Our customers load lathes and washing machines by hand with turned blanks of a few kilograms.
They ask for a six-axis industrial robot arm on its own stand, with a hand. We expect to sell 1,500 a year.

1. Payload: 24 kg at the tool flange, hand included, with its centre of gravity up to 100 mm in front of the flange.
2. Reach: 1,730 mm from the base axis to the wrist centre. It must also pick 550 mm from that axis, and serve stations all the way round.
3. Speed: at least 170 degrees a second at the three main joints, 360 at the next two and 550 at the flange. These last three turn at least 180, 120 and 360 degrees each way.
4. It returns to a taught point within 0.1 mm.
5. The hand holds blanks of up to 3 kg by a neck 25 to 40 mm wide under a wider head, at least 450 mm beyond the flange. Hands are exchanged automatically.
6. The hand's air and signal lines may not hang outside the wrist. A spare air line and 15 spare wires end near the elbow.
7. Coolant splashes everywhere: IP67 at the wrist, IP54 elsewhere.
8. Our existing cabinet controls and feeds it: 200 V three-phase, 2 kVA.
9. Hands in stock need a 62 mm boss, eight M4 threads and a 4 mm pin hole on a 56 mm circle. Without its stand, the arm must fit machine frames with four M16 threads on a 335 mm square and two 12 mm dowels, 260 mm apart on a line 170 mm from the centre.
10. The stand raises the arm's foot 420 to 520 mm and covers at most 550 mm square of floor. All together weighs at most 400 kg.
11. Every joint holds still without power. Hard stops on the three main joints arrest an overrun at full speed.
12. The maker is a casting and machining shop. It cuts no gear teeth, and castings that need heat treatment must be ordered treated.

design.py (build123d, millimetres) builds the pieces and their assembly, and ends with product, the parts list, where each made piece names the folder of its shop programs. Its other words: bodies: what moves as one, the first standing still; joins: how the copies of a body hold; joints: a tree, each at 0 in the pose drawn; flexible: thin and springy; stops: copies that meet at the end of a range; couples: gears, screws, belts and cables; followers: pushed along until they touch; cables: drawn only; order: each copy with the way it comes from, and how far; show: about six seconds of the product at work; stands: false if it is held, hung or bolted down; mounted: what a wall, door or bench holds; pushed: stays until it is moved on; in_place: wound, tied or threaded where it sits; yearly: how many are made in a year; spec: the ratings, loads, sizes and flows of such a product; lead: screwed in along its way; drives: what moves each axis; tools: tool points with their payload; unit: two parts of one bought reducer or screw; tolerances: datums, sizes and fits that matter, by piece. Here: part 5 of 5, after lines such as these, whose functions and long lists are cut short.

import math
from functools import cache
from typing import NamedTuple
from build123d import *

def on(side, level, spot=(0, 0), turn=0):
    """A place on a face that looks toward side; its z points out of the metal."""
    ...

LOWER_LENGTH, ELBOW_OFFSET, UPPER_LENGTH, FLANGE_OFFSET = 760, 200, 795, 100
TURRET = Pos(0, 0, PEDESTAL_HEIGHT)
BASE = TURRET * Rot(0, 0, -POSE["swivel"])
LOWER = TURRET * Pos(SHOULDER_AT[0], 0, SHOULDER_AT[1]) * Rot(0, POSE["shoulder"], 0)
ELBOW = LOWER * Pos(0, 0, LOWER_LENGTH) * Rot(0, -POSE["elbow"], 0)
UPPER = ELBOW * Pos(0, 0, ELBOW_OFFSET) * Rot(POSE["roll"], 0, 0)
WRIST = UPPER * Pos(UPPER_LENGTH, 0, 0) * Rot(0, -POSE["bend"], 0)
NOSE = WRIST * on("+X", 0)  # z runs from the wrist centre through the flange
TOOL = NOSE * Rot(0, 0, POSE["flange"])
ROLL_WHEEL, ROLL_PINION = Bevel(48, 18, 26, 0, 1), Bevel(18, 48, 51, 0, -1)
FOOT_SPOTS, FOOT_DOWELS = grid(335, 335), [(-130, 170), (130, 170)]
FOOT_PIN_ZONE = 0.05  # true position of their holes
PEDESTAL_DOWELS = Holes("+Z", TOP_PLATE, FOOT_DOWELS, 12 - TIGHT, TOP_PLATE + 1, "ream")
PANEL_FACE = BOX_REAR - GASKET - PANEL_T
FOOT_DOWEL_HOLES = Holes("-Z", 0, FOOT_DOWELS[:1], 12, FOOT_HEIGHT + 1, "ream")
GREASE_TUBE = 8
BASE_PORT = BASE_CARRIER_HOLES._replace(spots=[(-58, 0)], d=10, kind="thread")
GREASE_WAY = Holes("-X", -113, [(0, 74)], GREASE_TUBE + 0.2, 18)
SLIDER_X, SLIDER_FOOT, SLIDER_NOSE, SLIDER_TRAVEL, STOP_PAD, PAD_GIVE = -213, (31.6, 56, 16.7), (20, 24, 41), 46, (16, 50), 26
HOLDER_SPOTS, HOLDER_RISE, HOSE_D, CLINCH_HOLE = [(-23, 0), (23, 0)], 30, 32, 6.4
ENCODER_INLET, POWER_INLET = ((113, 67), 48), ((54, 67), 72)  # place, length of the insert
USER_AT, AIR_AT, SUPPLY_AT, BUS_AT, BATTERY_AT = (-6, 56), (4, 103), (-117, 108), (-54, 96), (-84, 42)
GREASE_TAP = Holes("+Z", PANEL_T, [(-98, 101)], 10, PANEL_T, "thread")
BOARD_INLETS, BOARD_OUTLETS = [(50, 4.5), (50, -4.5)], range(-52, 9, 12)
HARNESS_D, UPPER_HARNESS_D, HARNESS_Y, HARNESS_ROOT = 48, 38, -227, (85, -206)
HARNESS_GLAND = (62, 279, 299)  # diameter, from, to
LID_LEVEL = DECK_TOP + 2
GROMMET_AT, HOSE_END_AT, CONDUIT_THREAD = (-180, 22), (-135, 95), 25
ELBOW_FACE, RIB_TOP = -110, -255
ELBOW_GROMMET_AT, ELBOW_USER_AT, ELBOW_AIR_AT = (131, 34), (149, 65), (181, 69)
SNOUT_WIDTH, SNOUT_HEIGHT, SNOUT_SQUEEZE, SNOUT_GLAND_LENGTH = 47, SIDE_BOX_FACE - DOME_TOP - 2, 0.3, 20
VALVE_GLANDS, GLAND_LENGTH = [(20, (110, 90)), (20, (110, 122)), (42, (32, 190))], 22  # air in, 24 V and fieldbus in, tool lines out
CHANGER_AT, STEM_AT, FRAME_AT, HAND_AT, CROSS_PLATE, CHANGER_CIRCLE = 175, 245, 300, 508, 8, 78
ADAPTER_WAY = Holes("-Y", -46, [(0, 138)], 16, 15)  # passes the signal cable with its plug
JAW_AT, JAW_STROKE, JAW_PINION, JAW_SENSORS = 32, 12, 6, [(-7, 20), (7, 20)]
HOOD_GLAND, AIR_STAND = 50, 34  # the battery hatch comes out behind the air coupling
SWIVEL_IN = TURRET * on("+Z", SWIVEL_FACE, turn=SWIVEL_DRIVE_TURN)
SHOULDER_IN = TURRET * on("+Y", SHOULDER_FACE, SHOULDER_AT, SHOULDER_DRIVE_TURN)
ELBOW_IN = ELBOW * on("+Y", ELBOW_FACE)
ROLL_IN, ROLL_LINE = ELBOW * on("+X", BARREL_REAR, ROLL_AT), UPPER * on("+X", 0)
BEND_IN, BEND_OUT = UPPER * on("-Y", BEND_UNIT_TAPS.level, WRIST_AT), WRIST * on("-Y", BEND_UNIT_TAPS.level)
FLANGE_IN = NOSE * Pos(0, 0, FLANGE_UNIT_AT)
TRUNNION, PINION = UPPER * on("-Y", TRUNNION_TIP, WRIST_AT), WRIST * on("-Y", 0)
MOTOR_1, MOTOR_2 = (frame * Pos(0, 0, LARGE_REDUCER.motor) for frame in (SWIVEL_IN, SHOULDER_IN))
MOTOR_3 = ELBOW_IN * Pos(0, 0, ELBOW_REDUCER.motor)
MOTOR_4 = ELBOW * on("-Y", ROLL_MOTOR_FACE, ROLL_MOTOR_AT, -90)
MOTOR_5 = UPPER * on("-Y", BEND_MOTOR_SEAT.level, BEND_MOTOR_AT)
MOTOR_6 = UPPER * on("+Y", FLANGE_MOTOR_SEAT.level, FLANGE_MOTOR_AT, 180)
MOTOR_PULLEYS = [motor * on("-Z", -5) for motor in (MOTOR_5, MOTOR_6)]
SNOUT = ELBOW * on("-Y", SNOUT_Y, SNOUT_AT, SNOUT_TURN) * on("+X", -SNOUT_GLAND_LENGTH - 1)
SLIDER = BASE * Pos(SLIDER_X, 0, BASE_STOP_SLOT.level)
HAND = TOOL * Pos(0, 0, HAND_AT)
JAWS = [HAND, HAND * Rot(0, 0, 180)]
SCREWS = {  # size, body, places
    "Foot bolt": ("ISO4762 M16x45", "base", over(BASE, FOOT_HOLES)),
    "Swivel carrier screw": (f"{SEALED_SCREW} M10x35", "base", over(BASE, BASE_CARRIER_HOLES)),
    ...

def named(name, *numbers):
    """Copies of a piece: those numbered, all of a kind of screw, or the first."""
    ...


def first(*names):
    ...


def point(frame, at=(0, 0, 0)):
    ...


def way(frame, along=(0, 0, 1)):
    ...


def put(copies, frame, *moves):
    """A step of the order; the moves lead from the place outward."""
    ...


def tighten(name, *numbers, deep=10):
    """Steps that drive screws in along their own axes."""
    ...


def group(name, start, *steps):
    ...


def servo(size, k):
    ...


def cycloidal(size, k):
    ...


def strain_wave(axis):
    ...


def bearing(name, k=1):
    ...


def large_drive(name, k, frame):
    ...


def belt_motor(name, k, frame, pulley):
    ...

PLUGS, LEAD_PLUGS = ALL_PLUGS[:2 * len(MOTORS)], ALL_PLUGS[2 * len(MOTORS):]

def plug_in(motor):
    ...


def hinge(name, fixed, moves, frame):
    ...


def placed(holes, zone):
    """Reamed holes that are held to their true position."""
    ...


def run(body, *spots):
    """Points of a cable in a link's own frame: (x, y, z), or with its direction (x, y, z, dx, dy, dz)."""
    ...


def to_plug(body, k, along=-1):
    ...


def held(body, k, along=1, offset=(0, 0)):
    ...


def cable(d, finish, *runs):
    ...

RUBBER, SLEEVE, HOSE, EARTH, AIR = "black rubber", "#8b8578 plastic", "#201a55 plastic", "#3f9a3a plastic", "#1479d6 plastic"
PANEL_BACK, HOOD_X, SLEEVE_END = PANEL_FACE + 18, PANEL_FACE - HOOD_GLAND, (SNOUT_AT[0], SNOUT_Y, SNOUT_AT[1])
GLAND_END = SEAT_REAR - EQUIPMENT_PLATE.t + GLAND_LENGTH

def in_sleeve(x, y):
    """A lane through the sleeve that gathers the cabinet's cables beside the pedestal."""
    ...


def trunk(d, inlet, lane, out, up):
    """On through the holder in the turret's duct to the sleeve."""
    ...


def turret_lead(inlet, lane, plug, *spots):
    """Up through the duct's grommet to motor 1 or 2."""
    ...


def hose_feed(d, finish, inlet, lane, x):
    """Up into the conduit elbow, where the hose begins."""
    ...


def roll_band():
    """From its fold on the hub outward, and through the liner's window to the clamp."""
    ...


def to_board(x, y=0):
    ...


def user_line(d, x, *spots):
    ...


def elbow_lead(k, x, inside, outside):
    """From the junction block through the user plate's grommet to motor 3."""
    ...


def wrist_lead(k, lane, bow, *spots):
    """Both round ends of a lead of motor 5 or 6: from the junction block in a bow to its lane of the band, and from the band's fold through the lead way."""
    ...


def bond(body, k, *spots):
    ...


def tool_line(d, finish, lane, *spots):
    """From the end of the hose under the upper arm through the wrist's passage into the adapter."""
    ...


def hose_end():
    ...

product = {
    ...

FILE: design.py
    "bodies": {body: copies + [copy for name, (_, owner, _) in SCREWS.items() if owner == body for copy in named(name)] for body, copies in {
        "base": first("Base"),
        "turret": [*first("Turret", "Swivel dog", "Duct top cover", "Duct side cover", "Duct plug", "Duct plug nut", "Duct grommet", "Hose bracket", "Bracket spacer", "Conduit elbow"), "Conduit nut-1", "Hose holder-7", *PLUGS[:4],
                   "Harness gland-1", "Earth lug-5", "Upper chain run-1", "Chain trough-2", *named("Casing dowel", 1, 2),
                   *(copy for name in ("Large reducer case", "Large case O ring", "Housing O ring", "Drive casing", "Buffer", "Hose holder") for copy in named(name, 1, 2)),
                   *servo("Large", 1)[:3], *servo("Large", 2)[:3]],
        "lower arm": [*first("Lower arm", "Harness cover", "Elbow reducer carrier", "Elbow face O ring"), "Large reducer carrier-2", "Large face O ring-2",
                      *named("Buffer", 3, 4), *named("Carrier dowel", 2, 3), "Earth lug-6",
                      *named("Hose holder", 3, 4), *named("Clinch nut", 1, 2, 3, 4), *named("Harness tie", 1, 2, 3, 4)],
        "elbow": [*first("Elbow housing", "Elbow cover", "Elbow reducer case", "Elbow case O ring", "User plate", "Elbow grommet", "Equipment plate", "Valve box",
                         "Valve box lid", "Roll reducer case", "Gear housing", "Roll bearing outer", "Roll seal", "Liner seal"), "User socket-2", "Air port-2", "Lock nut-3",
                  *servo("Elbow", 1)[:3], *servo("Wrist", 1)[:3], *PLUGS[4:8], *named("Hose holder", 5, 6), *named("Clinch nut", 5, 6, 7, 8),
                  *named("Housing O ring", 3, 4), *first("Roll motor O ring", "Elbow dowel", "Snout gland", "Junction block", "Band clamp", "Coil liner"), *LEAD_PLUGS],
        "upper arm": [*first("Upper arm", "Roll flexspline", "Roll shaft", "Roll liner", "Roll bearing inner", "Roll dowel", "Near cover", "Far cover", "Bend belt",
                             "Flange belt", "Bend reducer case", "Trunnion", "Ear bearing inner", "Pinion seal", "Root hatch", "Coil tie"), *servo("Wrist", 2)[:3], *servo("Wrist", 3)[:3], *PLUGS[8:],
                      *(copy for name in ("Motor plate", "Cover gasket", "Pinion bearing outer", "Coil hub") for copy in named(name, 1, 2))],
        "wrist": [*first("Wrist body", "Bend flexspline", "Wrist cap", "Ear bearing outer", "End cap seal", "Flange reducer case", "Flange seal"), *named("Ear seal", 1, 2),
                  "Liner seal-2", *named("Ear dowel", 1, 2)],
        "tool": [*first("Tool flange", "Flange flexspline", "Wrist liner", "Tool dowel", "Tool adapter", "Tool changer", "Changer module", "Gripper stem", "Gripper spine",
                        "Gripper body"), *named("Cross plate", 1, 2), *named("Gripper rod", 1, 2)],
        "front jaw": ["Gripper jaw-1", "Finger-1"], "rear jaw": ["Gripper counter jaw-1", "Finger-2"], "jaw pinion": first("Gripper pinion"),
        "swivel rotor": ["Large rotor-1", "Large input gear-1"], "shoulder rotor": ["Large rotor-2", "Large input gear-2"], "elbow rotor": first("Elbow rotor", "Elbow input gear"),
        "roll input": first("Roll wave generator", "Roll bevel wheel", "Roll wheel shim"), "roll rotor": first("Wrist rotor", "Roll bevel pinion", "Roll pinion shim"),
        "bend input": first("Bend wave generator", "Wrist pulley", "Pulley key"), "bend rotor": ["Wrist rotor-2", "Motor pulley-1"],
        "flange input": first("Flange wave generator", "Mitre wheel"), "mitre pinion": [*first("Mitre pinion", "Pinion shim", "Pinion spacer"), "Wrist pulley-2", "Pulley key-2", *named("Pinion bearing inner", 1, 2)],
        "flange rotor": ["Wrist rotor-3", "Small pulley-1"], "swivel stop": ["Stop slider-1"],
    }.items()},
    "joins": [
        # Lids, the elbow cover and the wrist's flanges are bedded on liquid gasket, which is no join and is not drawn
        # MAG fillet welds
        *([wall, plate, "weld"] for wall in first("Pedestal shell", "Pedestal back") for plate in first("Pedestal foot", "Pedestal top")), [*first("Pedestal shell", "Pedestal back"), "weld"],
        *([dowel, "Pedestal top-1", "press"] for dowel in first("Foot dowel", "Diamond pin")), *([post, "Base lid-1", "press"] for post in named("Standoff", 1, 2, 3, 4)),
        *([*first(a, b), "press"] for a, b in [
            ("Roll bevel wheel", "Roll wave generator"), ("Mitre wheel", "Flange wave generator"), ("Roll liner", "Roll shaft"), ("Wrist liner", "Tool flange"),
            ("Roll bearing inner", "Roll shaft"), ("Roll seal", "Elbow housing"), ("Liner seal", "Gear housing"),
            ("Ear bearing inner", "Trunnion"), ("Pinion seal", "Trunnion"), ("End cap seal", "Wrist body"), ("Flange seal", "Wrist cap"),
            ("Roll dowel", "Upper arm"), ("Elbow dowel", "Elbow housing"), ("Carrier dowel", "Base"), ("Well seal", "Base"), ("Harness gland", "Turret")]),
        *([*pair, "press"] for k in (1, 2) for pair in ((f"Casing dowel-{k}", f"Drive casing-{k}"), (f"Carrier dowel-{k + 1}", "Lower arm-1"), (f"Ear dowel-{k}", "Wrist body-1"))),
        *([f"Clinch nut-{k}", "Harness cover-1" if k < 5 else "Equipment plate-1", "press"] for k in range(1, 9)),
        *([*pair, "glue"] for pair in zip(named("Buffer", 1, 2, 3, 4), named("Shoulder stop screw") + named("Elbow stop screw"))),
        *([tie, "Lower arm-1", "linked"] for tie in named("Harness tie", 1, 2, 3, 4)),
        *([copy, "Wrist body-1", "press"] for copy in ("Ear seal-1", "Ear seal-2", "Liner seal-2")),
        *([copy, "Trunnion-1", "press"] for copy in named("Pinion bearing outer", 1, 2)),
        *([*pair, "press"] for pair in zip(named("Pulley key", 1, 2), first("Bend wave generator", "Mitre pinion"))),
        *([*pair, "press"] for pair in zip(first("Duct grommet", "Elbow grommet"), first("Duct top cover", "User plate"))),
        *([copy, "Base-1", "glue"] for copy in named("Stop pad", 1, 2)),
        [*first("Coil liner", "Elbow housing"), "glue"], *(["Coil tie-1", half, "tie"] for half in named("Coil hub", 1, 2)),
        *([*pair, "snap"] for pair in zip(named("Latched plug", 1, 2, 3, 4, 5), named("Wrist encoder", 1, 2, 3) + 2 * ["Junction block-1"])),
    ],
    "tolerances": {"Pedestal top": placed(PEDESTAL_DOWELS, FOOT_PIN_ZONE), "Base": placed(FOOT_DOWEL_HOLES, FOOT_PIN_ZONE)},
    # The ranges are the bare robot's; with this gripper the controller also keeps the tool off the arm, and the bend under +135
    "joints": [
        hinge("swivel", "base", "turret", SWIVEL_IN), hinge("shoulder", "turret", "lower arm", SHOULDER_IN), hinge("elbow", "lower arm", "elbow", ELBOW * on("-Y", ELBOW_FACE)),
        hinge("roll", "elbow", "upper arm", ROLL_IN), hinge("bend", "upper arm", "wrist", PINION), hinge("flange", "wrist", "tool", FLANGE_IN),
        *({"name": name, "type": "slide", "on": "tool", "moves": jaw, "at": point(frame, (0, JAW_AT, 40)), "axis": way(frame, (0, -1, 0)), "range": [0, JAW_STROKE]}
          for name, jaw, frame in (("grip", "front jaw", JAWS[0]), ("counter grip", "rear jaw", JAWS[1]))),
        hinge("swivel rotor", "turret", "swivel rotor", MOTOR_1), hinge("shoulder rotor", "turret", "shoulder rotor", MOTOR_2), hinge("elbow rotor", "elbow", "elbow rotor", MOTOR_3),
        hinge("roll input", "elbow", "roll input", ROLL_IN), hinge("roll rotor", "elbow", "roll rotor", MOTOR_4),
        hinge("bend input", "upper arm", "bend input", BEND_IN), hinge("bend rotor", "upper arm", "bend rotor", MOTOR_5),
        hinge("flange input", "wrist", "flange input", FLANGE_IN),
        # The pinion runs in the upper arm's trunnion, on the bend axis, so a bend turns the flange by a thirtieth and motor 6 makes up for it
        hinge("mitre pinion", "wrist", "mitre pinion", TRUNNION),
        hinge("flange rotor", "upper arm", "flange rotor", MOTOR_PULLEYS[1]), hinge("jaw pinion", "tool", "jaw pinion", HAND * Pos(0, 0, 40)),
        {"name": "swivel stop", "type": "slide", "on": "base", "moves": "swivel stop", "at": point(SLIDER, (0, 0, 5)), "axis": way(SLIDER, (0, 1, 0)),
         "range": [-SLIDER_TRAVEL, SLIDER_TRAVEL]},
    ],
    "stops": [{"joint": joint, "at": end, "between": [jaw, "Gripper body-1"]} for joint, jaw in (("grip", "Gripper jaw-1"), ("counter grip", "Gripper counter jaw-1")) for end in (0, JAW_STROKE)]
    + [{"joint": "swivel stop", "at": end, "between": ["Stop slider-1", f"Stop pad-{k}"]} for k, end in ((1, SLIDER_TRAVEL), (2, -SLIDER_TRAVEL))],
    "followers": [{"joint": "swivel stop", "between": first("Stop slider", "Swivel dog"), "pushed": True}],
    "couples": [
        {"follows": "swivel rotor", "drive": "swivel", "ratio": -121, "between": ["Large input gear-1", "Large reducer carrier-1"], "unit": True},
        {"follows": "shoulder rotor", "drive": "shoulder", "ratio": 121, "between": ["Large input gear-2", "Large reducer carrier-2"], "unit": True},
        {"follows": "elbow rotor", "drive": "elbow", "ratio": 126, "between": first("Elbow input gear", "Elbow reducer carrier"), "unit": True},
        {"follows": "roll input", "drive": "roll", "ratio": -30, "between": first("Roll wave generator", "Roll flexspline"), "unit": True},
        {"follows": "roll rotor", "drive": "roll input", "ratio": -ROLL_WHEEL.teeth / ROLL_PINION.teeth, "between": first("Roll bevel pinion", "Roll bevel wheel")},
        {"follows": "bend input", "drive": "bend", "ratio": -80, "between": first("Bend wave generator", "Bend flexspline"), "unit": True},
        {"follows": "bend rotor", "drive": "bend input", "between": ["Motor pulley-1", "Wrist pulley-1"], "belt": "Bend belt-1"},
        {"follows": "flange input", "drive": "flange", "ratio": -30, "between": first("Flange wave generator", "Flange flexspline"), "unit": True},
        {"follows": "mitre pinion", "drive": "flange input", "ratio": -1, "between": first("Mitre pinion", "Mitre wheel")},
        {"follows": "flange rotor", "drive": "mitre pinion", "between": ["Small pulley-1", "Wrist pulley-2"], "belt": "Flange belt-1"},
        {"follows": "jaw pinion", "drive": "grip", "ratio": -math.degrees(2 / JAW_PINION), "between": first("Gripper pinion", "Gripper jaw"), "unit": True},
        {"follows": "counter grip", "drive": "jaw pinion", "ratio": -math.radians(JAW_PINION / 2), "between": first("Gripper counter jaw", "Gripper pinion"), "unit": True},
    ],
    # Motor torque x ratio x 0.85, or the reducer's own rating where that is lower.
    # At full speed motors 1 to 6 turn 3,970, 3,830, 4,410, 5,470, 5,470 and 4,340 rpm, which is short duty; the first three then induce 170, 164 and 160 V.
    # The spiral bevels run at 10 and 13 m/s at most, dipping in semi-fluid grease.
    "drives": [
        *({"joint": joint, "by": [motor[0], motor[3]], "rated": rated, "peak": peak, "speed": speed, "brake": True} | ({"with": "bend"} if joint == "flange" else {})
          for joint, motor, rated, peak, speed in [
              ("swivel", servo("Large", 1), 1300, 3250, 197), ("shoulder", servo("Large", 2), 1300, 3250, 190), ("elbow", servo("Elbow", 1), 500, 1250, 210),
              ("roll", servo("Wrist", 1), 54, 100, 410), ("bend", servo("Wrist", 2), 63, 137, 410), ("flange", servo("Wrist", 3), 39, 98, 620)]),
        {"joint": "grip", "by": ["Gripper body-1", "Gripper jaw-1"], "rated": 240, "peak": 280, "speed": 100, "brake": False},
    ],
    "tools": [{"on": "Tool flange-1", "at": point(TOOL, (0, 0, FLANGE_OFFSET)), "payload_kg": 24}],
    # The cabinet, which is left out, holds the six amplifiers, the brake outputs and the two-channel stop circuit; a stop cuts motor power and lets all brakes close.
    # Motor rails: 200 V three-phase from the amplifiers, by the power inlet and the power trunk (14). Motors 1 and 2: 18 A, 45 A peak, 2.5 mm2 (11);
    #   motor 3: 9 A, 20 A peak, 1.5 mm2 (8); motors 4 to 6: 2.8 A, 8.5 A peak, 0.5 mm2 (7). Motors 3, 5 and 6 have leads of their own from the junction block.
    #   Power plugs: M23 on motors 1 to 3, M17 at the block for motor 3, latched crimp plugs of 600 V, 9 A for motors 4 to 6. M12 and M8 plugs carry encoder signals only.
    # Earth: in every power cable, to the panel's screws, and by a core of its own (4) to bare spots on base, turret and lower arm and to the junction block's frame.
    # Brake rail: 24 V, 3.5 A from the cabinet's brake outputs, by six poles and one return, a pair in each motor's power cable.
    # Encoder rail: 5 V, 1.2 A and six serial pairs from the cabinet, by the encoder inlet and the encoder trunk (10), a cable (5) to each encoder.
    # Back-up rail: 3.6 V, 0.6 mA from two cells, each through its own header, fuse and diode into the encoder trunk; they are changed one at a time.
    # User lines: 17 wires, 24 V 2.5 A, and air at 6 bar, from the panel to the user plate. Both are spare, capped and plugged.
    # Valve rail: 24 V, 0.5 A and the cabinet's DeviceNet pair with its screen, from five spare poles of the encoder inlet (7), and air at 6 bar from the coupling (8),
    #   by the conduit elbow and the hose to the valve box, whose node works the valves and reads the hand's sensors.
    # Tool lines, from the valve box through the passage: lock and unlock air to the changer (6), open and close air through it to the gripper (8), and an eight-core
    #   cable (6) with 24 V, 0.1 A to the changer's module. That joins the changer's sensors (locked, unlocked) and, by its contacts, the gripper's (open, gripped; 4).
    # Where cables share a sleeve or hose, only that is drawn
    "cables": [
        # from the cabinet and the air main to the panel
        cable(17, RUBBER, run("base", (HOOD_X, 113, 23, 0, 0, -1), (-355, 138, -81), (-325, 132, -195), *in_sleeve(5, 8), (-304, 66, -448), (-350, 5, -460))),
        cable(20, RUBBER, run("base", (HOOD_X, 54, 11, 0, 0, -1), (-358, 100, -100), (-335, 110, -195), *in_sleeve(-3, -8), (-316, 52, -445), (-370, -10, -459))),
        *(cable(5, EARTH, run("base", (PANEL_FACE - 3, -19, 21, -0.5, 0, -1), (-345, -10, -35), (-350, 60, z), (-348, 100, -195), *in_sleeve(*lane), (-345, 55, -464)))
          for z, lane in ((-85, (-13, 5)), (-115, (-10, 10)))),
        cable(40, "#24402c plastic", run("base", *in_sleeve(0, 0))),
        cable(12, AIR, run("base", (PANEL_FACE - AIR_STAND, SUPPLY_AT[0], 38, 0, 0, -1), (-350, -112, -120), (-315, -122, -290), (-300, -95, -352), (-300, -35, -385), (-325, 10, -440), (-350, 50, -463))),
        # inside the base and the turret's duct
        trunk(14, (PANEL_BACK, *POWER_INLET[0]), (-14, -1), -6, 5), trunk(10, (PANEL_BACK, *ENCODER_INLET[0]), (16, -9), 7, 3),
        trunk(9, (PANEL_BACK - 4, *USER_AT), (6, -9), 5, -8), trunk(10, (PANEL_BACK - 4, *AIR_AT), (-4, -9), -6, -8),
        hose_feed(8, AIR, (PANEL_BACK - 4, *SUPPLY_AT), (-17, 10), HOSE_END_AT[0] + 3), hose_feed(7, RUBBER, (PANEL_BACK, 113, 52), (-8.5, 10.5), HOSE_END_AT[0] - 4.5),
        *(cable(1.5, finish, run("base", (PANEL_BACK - 1, BATTERY_AT[0] - 10 * k, BATTERY_AT[1] + y, 1, 0, 0), (-278 - y, -70 - k, 80), (-286 - y, -30 - k, 140)), to_board(x + k, y))
          for x, y in BOARD_INLETS for k, finish in ((0, "red plastic"), (2, "black plastic"))),
        bond("base", 0, (PANEL_BACK, 54, 40, 1, 0, 0), (-272, 66, 34)),
        bond("turret", 1, (HARNESS_ROOT[0], HARNESS_ROOT[1] + 14, LID_LEVEL, 0, 0, -1), (40, -190, 243, -1, 0, 0), (-30, -188, 243), (-95, -160, 240), (-120, -152, 229)),
        bond("lower arm", 2, (-35, HARNESS_Y, 460, 0, 0, -1), (-48, -219, 410), (-63, -206, 386)),
        cable(GREASE_TUBE, "#d8d4c0 plastic", run("base", (*BASE_PORT.spots[0], BASE_PORT.level - 16, 0, 0, -1), *((x, *GREASE_WAY.spots[0], -1, 0, 0) for x in (-93, -116)),
                                                   (PANEL_FACE + 10, *GREASE_TAP.spots[0], -1, 0, 0))),
        *(cable(2.5, RUBBER, run("base", (PANEL_BACK, 113, 82, 1, 0, 0), (-272, 100, 100), (-282, 70 - x / 2, 135)), to_board(x + 1)) for x in BOARD_OUTLETS),
        turret_lead(POWER_INLET, (14, 9), 0, (-148, 36, 334), (-100, 50, 330), (-60, 90, 314), (0, 112, 306), (72, 108, 322), (104, 102, 362)),
        turret_lead(ENCODER_INLET, (17, 0), 1, (-145, 27, 331), (-70, 62, 328), (0, 100, 320), (60, 100, 345), (76, 92, 408)),
        turret_lead(POWER_INLET, (2, 8), 2, (-148, 13, 337), (-75, 50, 345), (-25, 94, 400), (-4, 95, 485)),
        turret_lead(ENCODER_INLET, (8, 0), 3, (-145, 21, 334), (-74, 60, 338), (-20, 102, 400), (20, 122, 488)),
        # the sleeved harness to the elbow; each bow, between a gland and a tie, is longer than the longest way that its joint opens
        cable(HARNESS_D, SLEEVE, run("turret", (*HARNESS_ROOT, LID_LEVEL, 0, 0, 1), (*HARNESS_ROOT, HARNESS_GLAND[2] + 6, 0, 0, 1), (166, HARNESS_Y, 410)),
              run("lower arm", (8, -236, -4), (16, -234, 120), (-35, HARNESS_Y, 280, 0, 0, 1), (-35, HARNESS_Y, 460, 0, 0, 1))),
        cable(UPPER_HARNESS_D, SLEEVE, run("lower arm", (-35, HARNESS_Y, 460, 0, 0, 1), (-50, -222, 563), (-66, -224, 680)),
              run("elbow", (-4, -220, 22), (84, -192, 60)), [["elbow", point(SNOUT, (0, 0, z)), way(SNOUT)] for z in (-6, SNOUT_GLAND_LENGTH + 1)]),
        *(cable(d, RUBBER, run("elbow", (x + 26, -175, z), (x + 2, -170, 125)), to_plug("elbow", k)) for d, k, x, z in ((7, 6, 99, 98), (5, 7, 81, 84))),

        # inside the elbow and the upper arm
        elbow_lead(0, 249, [(165, -20, 52), (132, 4, 35)], [(160, 72, 32), (165, 78, 5)]), elbow_lead(1, 233, [(170, -10, 64), (140, 12, 37)], [(140, 90, 25), (115, 107, 2)]),
        user_line(9, 200, (170, -20, 78), (ELBOW_USER_AT[0], 26, ELBOW_USER_AT[1], 0, 1, 0)), user_line(10, 211, (ELBOW_AIR_AT[0], 26, ELBOW_AIR_AT[1], 0, 1, 0)),
        roll_band(),
        *wrist_lead(0, -5, 23, (360, 8, 38), (505, 4, 38), (548, -10, 54)), *wrist_lead(1, 14, 28, (360, -2, 38), (505, -4, 38), (545, -14, 50)),
        *wrist_lead(2, -15, 23, (347, -14, 62, 0, -0.3, 1), (329, 20, 86, 0, 1, -0.2)), *wrist_lead(3, 5, 16, (340, 2, 59, 0, 0.2, 1), (333, 26, 70, 0, 1, -0.3)),
        cable(21, HOSE, run("turret", (-136, 53, 317, 0, -1, 0), (-165, -80, 345), (-224, -235, 394)), held("turret", 0)[:1]),
        cable(HOSE_D, HOSE, held("turret", 0), run("turret", (-40, -292, 303)), held("turret", 1), run("turret", (222, -286, 312), (276, -288, 405)),
              run("lower arm", (25, -288, -85), (55, -288, 29), (40, -288, 153)), held("lower arm", 2), held("lower arm", 3), run("lower arm", (6, -304, 575), (19, -328, 688)),
              run("elbow", (70, -334, 139), (119, -329, 220), (188, -270, 293)), held("elbow", 4), run("elbow", (188, 15, 350), (92, 98, 335)), held("elbow", 5, -1)),
        *(cable(12, RUBBER, hose_end(), run("elbow", (x, 92, 168), (x + 14, 62, z + 6), (turn - 40, 56, z), (turn, 92, z), (turn - 40, 126, z), (GLAND_END, y, z, -1, 0, 0)))
          for (x, turn), (_, (y, z)) in zip(((-72, 90), (-52, 66)), VALVE_GLANDS)),
        cable(HOSE_D, "#17151f plastic", run("elbow", (GLAND_END, *VALVE_GLANDS[2][1], 1, 0, 0), (45, 0, ELBOW_OFFSET, 1, 0, 0)),
              run("upper arm", (316, 0, 0, 1, 0, 0), (410, 0, -28), (510, 0, -48), (620, 0, -40), (700, 0, -6, 1, 0, 0.6))),
        *(tool_line(d, finish, lane, (*lane, CHANGER_AT - 4, 0, 0, 1)) for d, finish, lane in ((8, RUBBER, (-4.5, 5)), (8, RUBBER, (4.5, 5)), (6, RUBBER, (-7, -3)), (6, RUBBER, (7, -3)))),
        tool_line(6, RUBBER, (0, -6), (0, -30, ADAPTER_WAY.spots[0][1], 0, -1, 0), (0, -48, ADAPTER_WAY.spots[0][1], 0, -1, 0), (0, -76, 126), (0, -100, 122, 0, -1, 0)),
        *(cable(8, finish, run("tool", (x, -20, STEM_AT, 0, 0, 1), (x, -35, 330), (x, y, 440), (1.2 * x, y, 495), (math.copysign(18, x), y, HAND_AT + 16, -x, 0, 0)))
          for finish, x, y in ((RUBBER, -50, 20), ("#c9b82a plastic", 50, -20))),
        cable(8, RUBBER, run("tool", (-12, -150, 120, 0, -1, 0), (-18, -185, 150), (-30, -155, 184), (-33, -100, 190), (-28, -55, 190, 0.4, 1, 0))),
        cable(8, RUBBER, run("tool", (12, -150, 120, 0, -1, 0), (12, -185, 150), (12, -155, 195), (12, -104, 195, 0, 1, 0))),
        *(cable(4, RUBBER, run("tool", (x, -91, 335, 0, 0, 1), (x, -84, 420), (x, -76, HAND_AT - 6, 0, 0, 1), (x, -44, HAND_AT + z, 0, 1, 0))) for x, z in JAW_SENSORS),
    ],
    "order": [
        {"put": ["Pedestal foot-1"]}, put("Pedestal shell-1", BASE, (0, 0, 50)), put("Pedestal back-1", BASE, (300, 0, 0)), put("Pedestal top-1", BASE, (0, 0, 50)),
        put(first("Foot dowel", "Diamond pin"), BASE, (0, 0, 30)),
        large_drive("Swivel", 1, SWIVEL_IN), large_drive("Shoulder", 2, SHOULDER_IN),
        group("lid", "Base lid-1", put(named("Standoff", 1, 2, 3, 4), BASE, (0, 0, 20)), put("Battery board-1", BASE, (0, 0, -20)), *tighten("Board screw")),
        group("base", "Base-1", put("Earth lug-4", BASE, (0, 0, 200)), *tighten("Base earth screw", deep=190), put("@lid", BASE, (0, 0, 30)), *tighten("Lid screw"),
              put("Chain trough-1", BASE, (0, 0, 200)), *tighten("Floor trough screw", deep=190), *tighten("Drain plug"), put("Grease union-1", BASE, (0, 0, -150)),
              put([*first("Carrier dowel", "Well seal", "Stop slider"), *named("Stop pad", 1, 2)], BASE, (0, 0, 80)), put("Stop guide-1", BASE, (0, 0, 80)), *tighten("Guide screw")),
        group("turret on base", "Turret-1", put("Swivel dog-1", TURRET, (0, 0, -30)), *tighten("Dog screw"), put("Hose holder-7", TURRET, (0, 0, 90)),
              *tighten("Duct holder screw", deep=80), put(["Earth lug-5", "Harness gland-1"], TURRET, (0, 0, 90)), *tighten("Turret earth screw", deep=80),
              put("@swivel drive", TURRET, (0, 0, -320)), *tighten("Swivel case screw"), put("Chain trough-2", TURRET, (0, 0, -90)), *tighten("Roof trough screw", deep=60),
              put(first("Upper chain run", "Lower chain run"), TURRET, (0, 0, -90)), *tighten("Roof chain screw", deep=60),
              put("@base", BASE, (0, 0, -200)), *tighten("Swivel carrier screw"), *tighten("Floor chain screw")),
        put("@turret on base", BASE, (0, 0, 50)), *(put(bolt, BASE, (0, 0, 50), (0, y, 0)) for bolt, (_, y) in zip(named("Foot bolt"), FOOT_SPOTS)),
        put("@shoulder drive", TURRET, (0, -430, 0)), *tighten("Shoulder case screw"), *tighten("Shoulder stop screw"), put(named("Buffer", 1, 2), TURRET, (0, -30, 0)),
        *plug_in(1), *plug_in(2),
        group("lower arm", "Lower arm-1", put(named("Carrier dowel", 2, 3), LOWER, (0, 60, 0)), *tighten("Elbow stop screw"), put(named("Buffer", 3, 4), LOWER, (0, 30, 0)),
              put("Earth lug-6", LOWER, (0, -70, 0)), *tighten("Arm earth screw", deep=60)),
        put("@lower arm", LOWER, (0, -160, 0)), *tighten("Shoulder carrier screw"),
        group("elbow reducer", cycloidal("Elbow", 1), put("Elbow case O ring-1", ELBOW_IN, (0, 0, 60)), put("Elbow face O ring-1", ELBOW_IN, (0, 0, -20))),
        group("roll reducer", strain_wave("Roll"), put("Roll wheel shim-1", UPPER, (-40, 0, 0)), put("Roll bevel wheel-1", UPPER, (-40, 0, 0)), put("Roll shaft-1", UPPER, (30, 0, 0)),
              put(named("Roll shaft screw"), UPPER, (140, 0, 0)), put("Roll liner-1", UPPER, (-220, 0, 0)),
              put("Coil hub-1", UPPER, (0, 0, 70)), put("Coil hub-2", UPPER, (0, 0, -70)), {"put": ["Coil tie-1"], "in_place": "tied"}),
        group("junction", "Junction block-1", put("Band clamp-1", ELBOW, (0, 0, 20)), *tighten("Band clamp screw")),
        group("roll motor", servo("Wrist", 1), put("Roll pinion shim-1", ELBOW, (0, 40, 0)), put("Roll bevel pinion-1", ELBOW, (0, 40, 0)), *tighten("Roll pinion screw")),
        group("gear housing", "Gear housing-1", put("Liner seal-1", ELBOW, (100, 0, 0)), put("Housing O ring-4", ELBOW, (30, 0, 0)), put("Roll motor O ring-1", ELBOW, (0, -30, 0)),
              put("@roll motor", ELBOW, (0, -120, 0)), *tighten("Roll motor screw")),
        group("user plate", "User plate-1", put("User socket-2", ELBOW, (0, 30, 0)), *tighten("Elbow socket screw"), put("Air port-2", ELBOW, (0, 30, 0)),
              put("Lock nut-3", ELBOW, (0, -30, 0)), put("Elbow grommet-1", ELBOW, (0, 30, 0))),
        group("elbow", "Elbow housing-1", put("Elbow dowel-1", ELBOW, (0, -20, 0)), {"put": ["Coil liner-1"], "in_place": "threaded"},
              put("@elbow reducer", ELBOW, (0, -140, 0)), *tighten("Elbow case screw"), put("Housing O ring-3", ELBOW, (0, 140, 0)),
              put(servo("Elbow", 1), ELBOW, (0, 140, 0)), *tighten("Elbow motor screw"), *tighten("Elbow gear screw"), *tighten("Elbow grease plug"),
              put("@roll reducer", ELBOW, (-200, 0, 0)), put(bearing("Roll"), ELBOW, (50, 0, 0)), *tighten("Roll case screw"), put("Roll seal-1", ELBOW, (40, 0, 0)),
              put("@gear housing", ELBOW, (-110, 0, 0)), *tighten("Gear housing screw"), *tighten("Roll grease plug"),
              put("@junction", ELBOW, (0, -90, 0)), *tighten("Junction screw", deep=70), put("@user plate", ELBOW, (0, 140, 0)), *tighten("User plate screw"), *plug_in(3), *plug_in(4)),
        put("@elbow", ELBOW, (0, 150, 0)), *tighten("Elbow carrier screw"), *tighten("Arm grease plug"),
        group("upper arm", "Upper arm-1", put("Roll dowel-1", UPPER, (-20, 0, 0))), put("@upper arm", UPPER, (40, 0, 0)),
        put(named("Top root screw"), UPPER, (41, 0, 0), (0, 0, -130)), *tighten("Root screw"), *tighten("Access plug"),
        put(LEAD_PLUGS, ELBOW, (0, -60, 0)), put("Root hatch-1", UPPER, (0, 0, -2.5), (14, 0, 0), (0, 0, -110)), *tighten("Root hatch screw"),
        group("flange reducer", strain_wave("Flange"), put("Mitre wheel-1", NOSE, (0, 0, -30))),
        group("tool flange", "Tool flange-1", put("Wrist liner-1", TOOL, (0, 0, -30)), *tighten("Liner set screw")),
        group("wrist", "Wrist body-1", put(named("Ear dowel", 1, 2), WRIST, (0, 30, 0)),
              put("Liner seal-2", NOSE, (0, 0, 80)), put("@flange reducer", NOSE, (0, 0, 80)), *tighten("Flange case screw"),
              put("Wrist cap-1", NOSE, (0, 0, 30)), *tighten("Cap screw"), put("Flange seal-1", NOSE, (0, 0, 30)), put("@tool flange", NOSE, (0, 0, 90)), *tighten("Flange screw"),
              put("Ear seal-1", WRIST, (0, -20, 0)), put("Ear seal-2", WRIST, (0, 20, 0)), *tighten("Wrist grease plug")),
        put("@wrist", NOSE, (0, 0, 160)), put(strain_wave("Bend"), UPPER, (0, 60, 0)), put(named("Ear screw"), UPPER, (0, -140, 0)),  # they draw the reducer onto its dowels
        *tighten("Bend case screw"), put("End cap seal-1", UPPER, (0, -70, 0)),
        group("trunnion", "Trunnion-1", put(bearing("Ear"), TRUNNION, (0, 0, -20)), put(bearing("Pinion", 1), TRUNNION, (0, 0, -20)), put("Pinion spacer-1", TRUNNION, (0, 0, 20)),
              put(bearing("Pinion", 2), TRUNNION, (0, 0, 20)), put("Pinion shim-1", TRUNNION, (0, 0, -20)), put("Pinion seal-1", TRUNNION, (0, 0, -20)),
              put("Mitre pinion-1", TRUNNION, (0, 0, -50)), put("Pulley key-2", TRUNNION, (0, 0, 20)), put("Wrist pulley-2", TRUNNION, (0, 0, 20)), *tighten("Pinion pulley screw")),
        put("@trunnion", TRUNNION, (0, 0, 70)) | {"lead": 470, "at": point(TRUNNION)},  # the spiral teeth turn into mesh
        *tighten("Trunnion screw"), put("Pulley key-1", UPPER, (0, 20, 0)), put("Wrist pulley-1", UPPER, (0, 20, 0)), *tighten("Bend pulley screw"),
        belt_motor("Bend", 1, MOTOR_5, "Motor pulley-1"), belt_motor("Flange", 2, MOTOR_6, "Small pulley-1"),
        put("@bend motor", UPPER, (0, 150, 0)), put("@flange motor", UPPER, (0, -150, 0)),
        put("Bend belt-1", UPPER, (0, 30, 0)), put("Flange belt-1", UPPER, (0, -30, 0)), *tighten("Motor plate screw"),
        put(PLUGS[8:10], UPPER, (14, 0, 0), (0, -70, 0)), put(PLUGS[10:], UPPER, (-10, 0, 0), (0, 70, 0)),
        put("Cover gasket-1", UPPER, (0, -20, 0)), put("Near cover-1", UPPER, (0, -20, 0)), *tighten("Near cover screw"),
        put("Cover gasket-2", UPPER, (0, 20, 0)), put("Far cover-1", UPPER, (0, 20, 0)), *tighten("Far cover screw"),
        put("Snout gland-1", ELBOW, (0, -60, 0)), put("Elbow cover-1", ELBOW, (0, -60, 0)), *tighten("Elbow cover screw"), {"put": named("Harness tie", 1, 2, 3, 4), "in_place": "tied"},
        group("harness cover", "Harness cover-1", put(named("Clinch nut", 1, 2, 3, 4), LOWER, (0, 20, 0)), *tighten("Tab screw")),
        put("@harness cover", LOWER, (0, -30, 0)), *tighten("Harness cover screw"),
        group("duct cover", "Duct top cover-1", put("Duct grommet-1", TURRET, (0, 0, 20)), put("Conduit elbow-1", TURRET, (0, 0, 30)), put("Conduit nut-1", TURRET, (0, 0, -30))),
        group("duct door", "Duct side cover-1", put("Duct plug-1", TURRET, (0, -30, 0)), put("Duct plug nut-1", TURRET, (0, 30, 0))),
        put("@duct cover", TURRET, (0, 0, 16), (-260, 0, 0)), put("@duct door", TURRET, (0, -30, 0)), *tighten("Duct screw"),
        put("Bracket spacer-1", TURRET, (0, -30, 0)), put("Hose bracket-1", TURRET, (0, -30, 0)), *tighten("Bracket screw"),
        group("hatch", "Battery hatch-1", put("Battery pack-1", BASE, (30, 0, 0)), *tighten("Battery screw")),
        group("panel", "Connector panel-1", put(first("Encoder inlet", "Power inlet"), BASE, (-30, 0, 0)),
              *tighten("Inlet screw", deep=80), put("User socket-1", BASE, (-30, 0, 0)), *tighten("Base socket screw"), put("@hatch", BASE, (-30, 0, 0)),
              put("Fieldbus cover-1", BASE, (-30, 0, 0)), *tighten("Hatch screw"), *tighten("Blanking screw"), put(first("Air port", "Air coupling", "Grease outlet"), BASE, (-30, 0, 0)),
              put(named("Lock nut", 1, 2), BASE, (30, 0, 0)), put(named("Earth lug", 1, 2, 3), BASE, (-30, 0, 0)), *tighten("Earth screw")),
        put("Panel gasket-1", BASE, (-20, 0, 0)), put("@panel", BASE, (-50, 0, 0)), *tighten("Panel screw"), put(first("Encoder hood", "Power hood"), BASE, (-40, 0, 0)),
        group("equipment", "Equipment plate-1", put(named("Clinch nut", 5, 6), ELBOW, (0, 0, -20)), put(named("Clinch nut", 7, 8), ELBOW, (0, 20, 0)),
              put(first("Valve box", "Valve box lid"), ELBOW, (-30, 0, 0)), *tighten("Valve box screw"),
              put("Hose holder-5", ELBOW, (0, 0, 30)), put("Hose holder-6", ELBOW, (0, -30, 0)), *tighten("Elbow holder screw")),
        put("@equipment", ELBOW, (-2, 0, 2), (0, 320, 0)), *tighten("Equipment screw"),
        put(named("Hose holder", 1, 2, 3, 4), TURRET, (0, -30, 0)), *tighten("Bracket holder screw"), *tighten("Turret holder screw"), *tighten("Arm holder screw"),
        put("Tool dowel-1", TOOL, (0, 0, 20)), put("Tool adapter-1", TOOL, (0, 0, 30)), *tighten("Adapter screw", deep=80),
        put(first("Tool changer", "Changer module"), TOOL, (0, 0, 90)), *tighten("Changer screw", deep=160),
        group("gripper", "Cross plate-2", put([*named("Gripper rod", 1, 2), "Gripper spine-1"], TOOL, (0, 0, -20)), *tighten("Rod screw", 1, 2, 3),
              put(first("Gripper body", "Gripper jaw", "Gripper counter jaw", "Gripper pinion"), TOOL, (0, 0, 30)), *tighten("Gripper screw"), put("Cross plate-1", TOOL, (0, 0, -20)), *tighten("Rod screw", 4, 5, 6),
              put("Gripper stem-1", TOOL, (0, 0, -30)), *tighten("Stem screw"), put("Finger-1", JAWS[0], (30, 0, 0)), *tighten("Front finger screw"),
              put("Finger-2", JAWS[1], (30, 0, 0)), *tighten("Rear finger screw")),
        put("@gripper", TOOL, (0, 0, 110)), *tighten("Stem flange screw", deep=400),
    ],
    "show": [
        {"move": {"swivel": -25, "shoulder": 85, "elbow": 20, "bend": 59, "flange": 45}, "seconds": 1.4},
        {"move": {"grip": JAW_STROKE}, "seconds": 0.3},
        {"move": {"swivel": 30, "shoulder": 55, "elbow": 38, "bend": 11}, "seconds": 1},
        {"move": {"swivel": 110, "shoulder": 75, "elbow": 45, "roll": 90, "bend": 60, "flange": -135}, "seconds": 1.5},
        {"move": {"grip": 0}, "seconds": 0.3},
        {"move": {"swivel": 0, "shoulder": 0, "elbow": 0, "roll": 0, "bend": 0, "flange": 0}, "seconds": 1.7},
    ],
    "stands": False,
    "mounted": ["Pedestal foot-1"],  # by eight M16 floor anchors, in a fenced cell that guards the joints; neither is drawn
    # The supply is 2 kVA; the body is IP54 and the wrist IP67.
    "spec": {"grams": 360000, "volts": 200, "watts": 2000, "ip": 54},
}
